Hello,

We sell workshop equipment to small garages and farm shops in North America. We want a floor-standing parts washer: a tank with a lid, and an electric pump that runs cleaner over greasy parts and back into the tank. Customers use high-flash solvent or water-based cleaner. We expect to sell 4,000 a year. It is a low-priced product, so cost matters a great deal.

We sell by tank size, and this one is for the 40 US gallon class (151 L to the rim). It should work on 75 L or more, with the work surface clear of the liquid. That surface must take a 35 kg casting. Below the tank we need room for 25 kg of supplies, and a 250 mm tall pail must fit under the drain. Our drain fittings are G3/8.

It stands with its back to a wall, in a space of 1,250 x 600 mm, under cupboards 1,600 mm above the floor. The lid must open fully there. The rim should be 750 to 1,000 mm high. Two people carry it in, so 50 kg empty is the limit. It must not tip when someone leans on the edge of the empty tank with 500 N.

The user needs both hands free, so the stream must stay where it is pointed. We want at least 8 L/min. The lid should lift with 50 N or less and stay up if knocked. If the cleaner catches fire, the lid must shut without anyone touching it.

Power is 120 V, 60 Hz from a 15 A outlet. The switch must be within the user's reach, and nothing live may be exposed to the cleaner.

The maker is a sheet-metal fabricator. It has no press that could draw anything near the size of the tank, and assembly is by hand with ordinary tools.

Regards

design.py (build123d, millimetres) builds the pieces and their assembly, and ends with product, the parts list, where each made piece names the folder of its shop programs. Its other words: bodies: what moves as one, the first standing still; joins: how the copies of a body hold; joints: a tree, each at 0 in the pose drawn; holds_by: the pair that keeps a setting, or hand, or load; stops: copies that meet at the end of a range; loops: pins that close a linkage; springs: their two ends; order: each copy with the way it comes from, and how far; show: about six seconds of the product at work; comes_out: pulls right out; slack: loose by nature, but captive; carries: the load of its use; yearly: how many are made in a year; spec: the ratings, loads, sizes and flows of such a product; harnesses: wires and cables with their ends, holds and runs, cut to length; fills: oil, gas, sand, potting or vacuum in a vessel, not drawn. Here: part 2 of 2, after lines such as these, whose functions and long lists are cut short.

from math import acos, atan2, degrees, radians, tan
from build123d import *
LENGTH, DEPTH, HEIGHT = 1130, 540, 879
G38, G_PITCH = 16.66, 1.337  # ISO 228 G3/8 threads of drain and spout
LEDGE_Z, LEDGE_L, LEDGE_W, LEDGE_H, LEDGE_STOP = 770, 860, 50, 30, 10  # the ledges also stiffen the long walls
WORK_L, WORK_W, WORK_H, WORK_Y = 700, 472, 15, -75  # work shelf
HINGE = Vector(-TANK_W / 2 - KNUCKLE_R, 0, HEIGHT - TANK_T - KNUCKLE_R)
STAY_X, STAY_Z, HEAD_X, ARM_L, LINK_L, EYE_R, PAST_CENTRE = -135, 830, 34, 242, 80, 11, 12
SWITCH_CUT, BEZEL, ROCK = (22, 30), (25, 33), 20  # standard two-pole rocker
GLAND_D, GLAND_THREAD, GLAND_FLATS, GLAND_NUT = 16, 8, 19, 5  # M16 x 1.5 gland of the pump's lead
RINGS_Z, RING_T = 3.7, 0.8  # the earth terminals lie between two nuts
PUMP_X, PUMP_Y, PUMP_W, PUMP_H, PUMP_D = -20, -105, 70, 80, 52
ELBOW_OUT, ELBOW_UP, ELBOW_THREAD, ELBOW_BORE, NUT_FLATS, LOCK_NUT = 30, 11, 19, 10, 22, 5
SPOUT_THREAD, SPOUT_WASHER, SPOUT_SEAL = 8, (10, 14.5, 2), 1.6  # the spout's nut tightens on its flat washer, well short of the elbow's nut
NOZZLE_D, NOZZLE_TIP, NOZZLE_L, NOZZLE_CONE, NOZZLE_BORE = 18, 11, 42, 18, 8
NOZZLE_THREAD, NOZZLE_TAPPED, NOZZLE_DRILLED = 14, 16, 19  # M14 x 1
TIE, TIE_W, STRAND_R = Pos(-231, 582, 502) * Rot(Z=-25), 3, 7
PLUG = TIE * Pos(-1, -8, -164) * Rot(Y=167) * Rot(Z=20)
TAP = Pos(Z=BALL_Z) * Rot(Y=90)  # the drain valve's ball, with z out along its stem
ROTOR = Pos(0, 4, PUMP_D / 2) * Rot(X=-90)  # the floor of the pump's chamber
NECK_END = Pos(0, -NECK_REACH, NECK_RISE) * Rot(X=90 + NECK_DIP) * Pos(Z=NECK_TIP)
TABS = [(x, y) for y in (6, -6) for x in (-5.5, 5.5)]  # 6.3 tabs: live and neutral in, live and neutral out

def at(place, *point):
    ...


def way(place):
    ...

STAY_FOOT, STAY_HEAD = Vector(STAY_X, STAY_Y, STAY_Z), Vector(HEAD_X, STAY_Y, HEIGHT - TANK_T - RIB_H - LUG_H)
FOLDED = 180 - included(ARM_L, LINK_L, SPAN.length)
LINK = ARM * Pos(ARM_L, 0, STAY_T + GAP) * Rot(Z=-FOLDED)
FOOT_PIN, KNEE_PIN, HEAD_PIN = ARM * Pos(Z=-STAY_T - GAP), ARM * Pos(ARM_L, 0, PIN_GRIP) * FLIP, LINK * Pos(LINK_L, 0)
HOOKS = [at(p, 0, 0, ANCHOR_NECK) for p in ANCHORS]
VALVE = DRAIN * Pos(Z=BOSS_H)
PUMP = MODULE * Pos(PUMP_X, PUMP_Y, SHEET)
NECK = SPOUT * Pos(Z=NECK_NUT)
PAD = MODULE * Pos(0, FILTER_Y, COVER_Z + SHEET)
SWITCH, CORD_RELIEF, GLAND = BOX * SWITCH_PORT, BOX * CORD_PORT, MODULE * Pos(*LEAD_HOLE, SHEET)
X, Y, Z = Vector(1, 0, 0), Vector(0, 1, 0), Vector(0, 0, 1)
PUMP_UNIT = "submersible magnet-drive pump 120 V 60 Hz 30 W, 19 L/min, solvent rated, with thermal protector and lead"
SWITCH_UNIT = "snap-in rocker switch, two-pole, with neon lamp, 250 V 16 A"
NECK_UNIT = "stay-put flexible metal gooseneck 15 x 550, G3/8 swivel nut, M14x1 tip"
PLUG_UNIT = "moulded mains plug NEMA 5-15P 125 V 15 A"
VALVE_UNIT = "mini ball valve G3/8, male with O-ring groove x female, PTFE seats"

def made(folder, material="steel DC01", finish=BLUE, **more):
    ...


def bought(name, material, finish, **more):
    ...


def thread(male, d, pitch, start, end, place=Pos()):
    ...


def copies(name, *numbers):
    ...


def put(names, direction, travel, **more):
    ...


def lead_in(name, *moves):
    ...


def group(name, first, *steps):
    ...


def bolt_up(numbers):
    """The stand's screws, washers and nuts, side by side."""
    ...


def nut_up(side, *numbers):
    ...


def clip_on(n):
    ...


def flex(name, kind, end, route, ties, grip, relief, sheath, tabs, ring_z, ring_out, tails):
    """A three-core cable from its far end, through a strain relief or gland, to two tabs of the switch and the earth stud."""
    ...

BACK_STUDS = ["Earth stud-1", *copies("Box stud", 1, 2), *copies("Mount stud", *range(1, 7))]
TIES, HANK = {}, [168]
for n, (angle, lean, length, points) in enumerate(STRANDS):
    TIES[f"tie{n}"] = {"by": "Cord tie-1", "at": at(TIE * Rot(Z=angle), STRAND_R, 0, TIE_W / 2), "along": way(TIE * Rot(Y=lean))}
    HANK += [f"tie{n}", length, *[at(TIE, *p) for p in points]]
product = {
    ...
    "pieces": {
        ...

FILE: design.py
        "Hose": made("hose", "rubber NBR", "black rubber"),
        "Nozzle": made("nozzle", "brass C360", "chrome", threads=thread(False, NOZZLE_THREAD, 1, 0, NOZZLE_TAPPED)),
        "Switch box": made("switch_box", "PA6 V0", "black plastic"),
        "Stand screw": {"bought": "ISO7045 M6x12", "finish": "zinc steel"}, "Spring washer": {"bought": "DIN137 M6", "finish": "zinc steel"}, "Stand nut": {"bought": "ISO4032 M6"},
        **{piece: bought(size, "stainless steel 304", "stainless steel") for piece, size in (
            ("Module screw", "ISO7045 M4x10"), ("Module nut", "ISO4032 M4"), ("Toothed washer", "toothed lock washer DIN 6797 4.3"),
            ("Plain washer", "ISO7089 M4"), ("Cover screw", "TAPPING 4.2x9.5"), ("Hose clip", "ear hose clamp 17.8 to 21, 7 wide"),
            ("Strap stud", "STUD M4x8"), ("Mount stud", "STUD M4x10"), ("Box stud", "STUD M4x12"), ("Earth stud", "STUD M4x12"),
            ("Link stud", "STUD M6x12"), ("Collar", "spacer washer 4.3 x 8 x 2"))},
        "Stay pin": bought("grooved clevis pin 6, grip 8.2", "steel", "zinc steel"), "Stay clip": {"bought": "DIN6799 4"},
        "Knee pin": bought("grooved clevis pin 6, countersunk head, grip 8.2", "steel", "zinc steel"),
        "Head pin": bought("grooved clevis pin 6, grip 10.8", "steel", "zinc steel"),
        "Anchor pin": bought("grooved pin with neck DIN 1469 C 6 x 22", "steel", "zinc steel"),
        "Fusible link": bought("fusible link 74 C (165 F) to UL 33, for 15 to 200 N", "phosphor bronze", "brass"), "Link nut": {"bought": "ISO4032 M6"},
        "Stay washer": bought("large washer ISO 7093 6.4 x 18", "steel", "zinc steel"),
        "Drain valve": bought(VALVE_UNIT, "brass", "nickel", threads=thread(True, G38, G_PITCH, 0, -12)), "Valve lever": bought(VALVE_UNIT, "brass", "nickel"),
        "Drain O-ring": bought("ORING 17x2.5", "rubber NBR", "black rubber"), "Spout seal": bought("flat sealing washer G3/8, 10 x 14.5 x 2", "rubber NBR", "black rubber"),
        "Pump": bought(PUMP_UNIT, "PA6-GF30", "black plastic", grams=600), "Impeller": bought(PUMP_UNIT, "PA6-GF30", "white plastic", grams=35),
        "Elbow": bought("bulkhead hose elbow 13 x G3/8", "brass", "brass", threads=thread(True, G38, G_PITCH, ELBOW_UP, ELBOW_UP + ELBOW_THREAD)),
        "Elbow nut": bought("pipe lock nut G3/8", "brass", "brass", threads=thread(False, G38, G_PITCH, 0, LOCK_NUT)),
        "Gooseneck nut": bought(NECK_UNIT, "brass", "chrome", threads=thread(False, G38, G_PITCH, -SPOUT_THREAD, SPOUT_SEAL)),
        "Gooseneck": bought(NECK_UNIT, "steel", "chrome", grams=260, threads=thread(True, NOZZLE_THREAD, 1, 0, NOZZLE_THREAD, NECK_END)),
        "Switch": bought(SWITCH_UNIT, "PA6 V0", "black plastic"), "Switch rocker": bought(SWITCH_UNIT, "PC V0", "red plastic"),
        "Cord strain relief": bought("snap-in strain relief bushing 15.9 x 14 for 2.5 mm wall", "PA6", "black plastic"),
        "Lead gland": bought("cable gland M16 x 1.5, IP68, with NBR insert and O-ring", "PA6", "black plastic", threads=thread(True, GLAND_D, 1.5, 0, -GLAND_THREAD)),
        "Gland nut": bought("gland lock nut M16 x 1.5", "PA6", "black plastic", threads=thread(False, GLAND_D, 1.5, 0, GLAND_NUT)),
        "Cord tie": bought("twist tie 100 mm", "PVC", "black plastic"),
        "Mains plug": bought(PLUG_UNIT, "PVC", "black plastic"), "Mains plug pins": bought(PLUG_UNIT, "brass", "nickel"),
    },
    "bodies": {
        "frame": ["Tank wrapper-1"],
        "lid": ["Lid-1", "Lid stiffener-1", "Lid hinge leaf-1", "Stay bracket-1", "Link stud-1", "Fusible link-1", "Spring washer-25", "Link nut-1",
                "Head pin-1", "Stay washer-3", "Stay washer-4", "Stay clip-3"],
        "arm": ["Stay arm-1", "Anchor pin-1"], "link": ["Stay link-1", "Anchor pin-2", "Knee pin-1", "Stay washer-2", "Stay clip-2"],
        "spout": ["Gooseneck-1", "Nozzle-1"], "rocker": ["Switch rocker-1"], "impeller": ["Impeller-1"],
        "filter": ["Filter cover-1", "Filter pad-1"], "hank": ["Cord tie-1"], "tap": ["Valve lever-1"], "plug": ["Mains plug-1", "Mains plug pins-1"],
    },
    "joins": [
        # Seam welds, liquid-tight; the 2 mm corner reliefs are filled by TIG
        *[[n, "Tank wrapper-1", "weld"] for n in ("End panel-1", "Window panel-1")],
        ["Drain boss-1", "Tank wrapper-1", "weld"],  # TIG fillet all round
        # Spot welds; the ledges' laps, which lie in the cleaner, get a weld-through sealer
        *[[n, "Tank wrapper-1", "weld"] for n in ("Ledge-1", "Ledge-2", "Tank hinge leaf-1", *copies("Leg bracket", 1, 2, 3, 4))],
        ["Stay post-1", "End panel-1", "weld"], *[[n, "Work shelf-1", "weld"] for n in copies("Shelf rib", 1, 2, 3, 4)],
        ["Lid stiffener-1", "Lid-1", "weld"], ["Lid hinge leaf-1", "Lid-1", "weld"], ["Stay bracket-1", "Lid stiffener-1", "weld"],
        ["Anchor pin-1", "Stay arm-1", "press"], ["Anchor pin-2", "Stay link-1", "press"], ["Link stud-1", "Stay bracket-1", "press"],
        ["Hinge pin-1", "Tank hinge leaf-1", "stake"],  # it floats in both leaves, kept by a head at each end
        ["Work shelf-1", "Ledge-1", "rests"], ["Work shelf-1", "Ledge-2", "rests"], ["Basket-1", "Work shelf-1", "rests"],
        *[[n, "Pump housing-1", "press"] for n in copies("Strap stud", 1, 2) + BACK_STUDS],  # self-clinching; their flush heads aren't drawn
        *[["Hose-1", n, "clamp"] for n in ("Hose clip-1", "Hose clip-2")], *[["Hose-1", n, "press"] for n in ("Pump-1", "Elbow-1")],
        ["Switch-1", "Switch box-1", "snap"], ["Cord strain relief-1", "Switch box-1", "snap"],
    ],
    "joints": [
        {"name": "lid", "type": "hinge", "on": "frame", "moves": "lid", "at": HINGE, "axis": -Y},
        {"name": "stay", "type": "hinge", "on": "frame", "moves": "arm", "at": STAY_FOOT, "axis": -Y},
        {"name": "knee", "type": "hinge", "on": "arm", "moves": "link", "at": LINK.position, "axis": Y, "range": [0, FOLDED + PAST_CENTRE]},
        {"name": "aim", "type": "hinge", "on": "frame", "moves": "spout", "at": NECK.position, "axis": Z, "range": [-28, 33], "holds_by": ["Gooseneck nut-1", "Gooseneck-1"]},
        {"name": "switch", "type": "hinge", "on": "frame", "moves": "rocker", "at": SWITCH.position, "axis": SWITCH.x_axis.direction, "range": [0, ROCK], "holds_by": ["Switch-1", "Switch rocker-1"]},
        {"name": "pump", "type": "hinge", "on": "frame", "moves": "impeller", "at": (PUMP * ROTOR).position, "axis": Z},
        {"name": "drain", "type": "hinge", "on": "frame", "moves": "tap", "at": (VALVE * TAP).position, "axis": X, "range": [0, 90], "holds_by": ["Drain valve-1", "Valve lever-1"]},
        {"name": "filter", "type": "slide", "on": "frame", "moves": "filter", "at": PAD.position, "axis": Z, "range": [0, 115], "comes_out": True},
        {"name": "hank", "type": "ball", "on": "frame", "moves": "hank", "at": TIE.position, "axis": Z, "slack": True},
        {"name": "plug", "type": "ball", "on": "hank", "moves": "plug", "at": PLUG.position, "axis": Z, "slack": True},
    ],
    "loops": [{"between": ["link", "lid"], "at": HEAD_PIN.position, "axis": Y}],
    "springs": [{"copy": "Stay spring-1", "from": ["arm", HOOKS[0]], "to": ["link", HOOKS[1]]}],
    "stops": [{"joint": "knee", "at": 0, "between": ["Lid-1", "Tank wrapper-1"]},
              {"joint": "knee", "at": FOLDED + PAST_CENTRE, "between": ["Anchor pin-2", "Stay arm-1"]},
              {"joint": "filter", "at": 0, "between": ["Filter cover-1", "Housing cover-1"]}],
    "order": [
        {"put": ["Tank wrapper-1"]}, put(["Drain boss-1", *copies("Leg bracket", 1, 2, 3, 4)], -Z, 50),
        put(copies("Ledge", 1, 2), -Y, 1100), put("Tank hinge leaf-1", -X, 30), group("end", ["End panel-1"], put("Stay post-1", Y, 30)),
        put("@end", -Y, 80), put("Window panel-1", Y, 50),  # the tank is now tested for leaks, and coated
        put("Drain O-ring-1", -Z, 40), put(["Drain valve-1", "Valve lever-1"], -Z, 60),
        group("stand", ["Lower shelf-1"], put(copies("Leg", 1, 2), -Y, 100), put(copies("Leg", 3, 4), Y, 100), *bolt_up(range(17, 25))),
        put("@stand", -Z, 60), put("Wall bracket-1", -Y, 50), put("Wall bracket-2", Y, 50), *bolt_up(range(1, 17)),
        # The clips go on open and are crimped once the elbow is in; the strain relief goes in closed round its cord
        group("pump", ["Pump-1", "Impeller-1"], put("Hose-1", X, 30), put(copies("Hose clip", 1, 2), X, 70)),
        group("box", ["Switch box-1"], put(["Switch-1", "Switch rocker-1"], way(SWITCH), 45), put("Cord strain relief-1", way(CORD_RELIEF), 30)),
        group("module", ["Pump housing-1"], put(copies("Strap stud", 1, 2), Y, 20), put(BACK_STUDS, -Y, 100), *nut_up(Y, 7),
              put(copies("Collar", *range(1, 9)), Y, 20), put("Gasket-1", Y, 20),
              put("@pump", -Y, 100), put("Pump strap-1", -Y, 100), *nut_up(-Y, 5, 6), put("Lead gland-1", -Y, 100), put("Gland nut-1", Y, 20),
              put("Elbow-1", X, 50), put("Elbow seat-1", Z, 250), put(copies("Module screw", 1, 2), X, 50), *nut_up(-X, 1, 2), put("Elbow nut-1", Z, 250),
              *nut_up(Y, 8), put("@box", Y, 50), put(copies("Plain washer", 1, 2), Y, 50), *nut_up(Y, 3, 4),
              put("Housing cover-1", -Y, 30), put("Cover screw-1", -X, 20), put("Cover screw-2", X, 60)),
        lead_in("@module", -60 * Y, 300 * Z), put(["Mains plug-1", "Mains plug pins-1", "Cord tie-1"], Y, 50),  # the plug is moulded on the cord and goes out through the window first
        *nut_up(Y, *range(9, 15)),
        group("filter", ["Filter cover-1"], put("Filter pad-1", Y, 20)), put("@filter", Z, 300),
        put("Spout seal-1", Z, 250), group("spout", ["Gooseneck nut-1", "Gooseneck-1"], put("Nozzle-1", way(NECK_END), 20)),
        group("shelf", ["Work shelf-1"], put(copies("Shelf rib", 1, 2, 3, 4), -Z, 30)),
        put("@shelf", X.rotate(Axis.Y, -25), 500, turn={"at": [-WORK_W / 2, 0, LEDGE_Z + WORK_H], "axis": -Y, "angle": 25}),
        put("Basket-1", Z, 150), put("@spout", Z, 250),
        group("link", ["Stay link-1"], put(["Anchor pin-2", "Knee pin-1"], Y, 30), put("Stay washer-2", -Y, 30)),
        group("stay", ["Stay arm-1"], put("Anchor pin-1", Y, 30), put("@link", Y, 30), clip_on(2), put("Stay spring-1", -Y, 20),
              put("Head pin-1", -Y, 20), put("Stay washer-3", Y, 20)),
        group("bracket", ["Stay bracket-1"], put("Link stud-1", -Y, 20)),
        group("lid", ["Lid stiffener-1"], put("@bracket", -Z, 20), put("Lid-1", Z, 50), put("Lid hinge leaf-1", -Z, 50),  # now coated
              *[put(n, Y, 20) for n in ("Fusible link-1", "Spring washer-25", "Link nut-1")],
              put("@stay", -Y, 20), put("Stay washer-4", Y, 20), clip_on(3)),
        lead_in("Stay pin-1", -13 * Y, 60 * Z), put("Stay washer-1", Y, 20), put("@lid", Z, 100, aside={"Stay pin-1": -6 * Y}),
        put("Hinge pin-1", Y, 1100),  # each leaf was welded on with a straight setting rod through its knuckles
        clip_on(1),
    ],
    # There is no fuse inside: the pump has its thermal protector, and the cord relies on a 15 A outlet with ground-fault protection
    "harnesses": [
        flex("Cord", "SJT", {"on": "Mains plug-1", "by": "mould", "at": PLUG.position, "out": -way(PLUG)}, HANK, TIES,
             "Cord strain relief-1", CORD_RELIEF, 25, TABS[:2], RINGS_Z, X, ([50], [50], [70])),
        # The pump's lead stands in the cleaner: its jacket and cores resist oil and water
        flex("Lead", "SJOOW", {"on": "Pump-1", "by": "lead", "at": at(PUMP, 0, PUMP_H, 42), "out": Z}, [122, at(GLAND, 0, -35, 52)], {},
             "Lead gland-1", GLAND * Pos(Z=15), 27, TABS[2:], RINGS_Z + RING_T, X.rotate(Axis.Y, 25),
             ([75], [75], [80, at(GLAND, 12, 4, -27), at(GLAND, 27, 9, -16)])),
    ],
    "show": [{"move": {"knee": FOLDED + PAST_CENTRE}, "seconds": 2}, {"move": {"aim": -20}, "seconds": 0.8}, {"move": {"switch": ROCK}, "seconds": 0.3},
             {"light": True, "seconds": 0.2}, {"move": {"pump": 1440, "aim": 15}, "seconds": 1.5, "steady": True},
             {"light": False, "move": {"switch": 0, "aim": 0}, "seconds": 0.5}, {"move": {"knee": 0}, "seconds": 1.5}],
    "carries": [{"on": ["Work shelf-1"], "newtons": 400}, {"on": ["Lower shelf-1"], "newtons": 300}],
    "fills": [{"in": "Tank wrapper-1", "of": "water", "litres": 91}],
    "spec": {"size": [DEPTH, None, HEIGHT], "volts": 120, "watts": 30, "mates": [["Drain boss-1", "G3/8 port"]],
             "grams": 43700,  # empty
             "flows": [{"of": "solvent", "bar": 0.2, "in": at(PUMP * ROTOR, 0, 0, -2), "out": at(NECK * NECK_END, 0, 0, NOZZLE_L - 2), "bore": NOZZLE_BORE - 0.5}]},
}
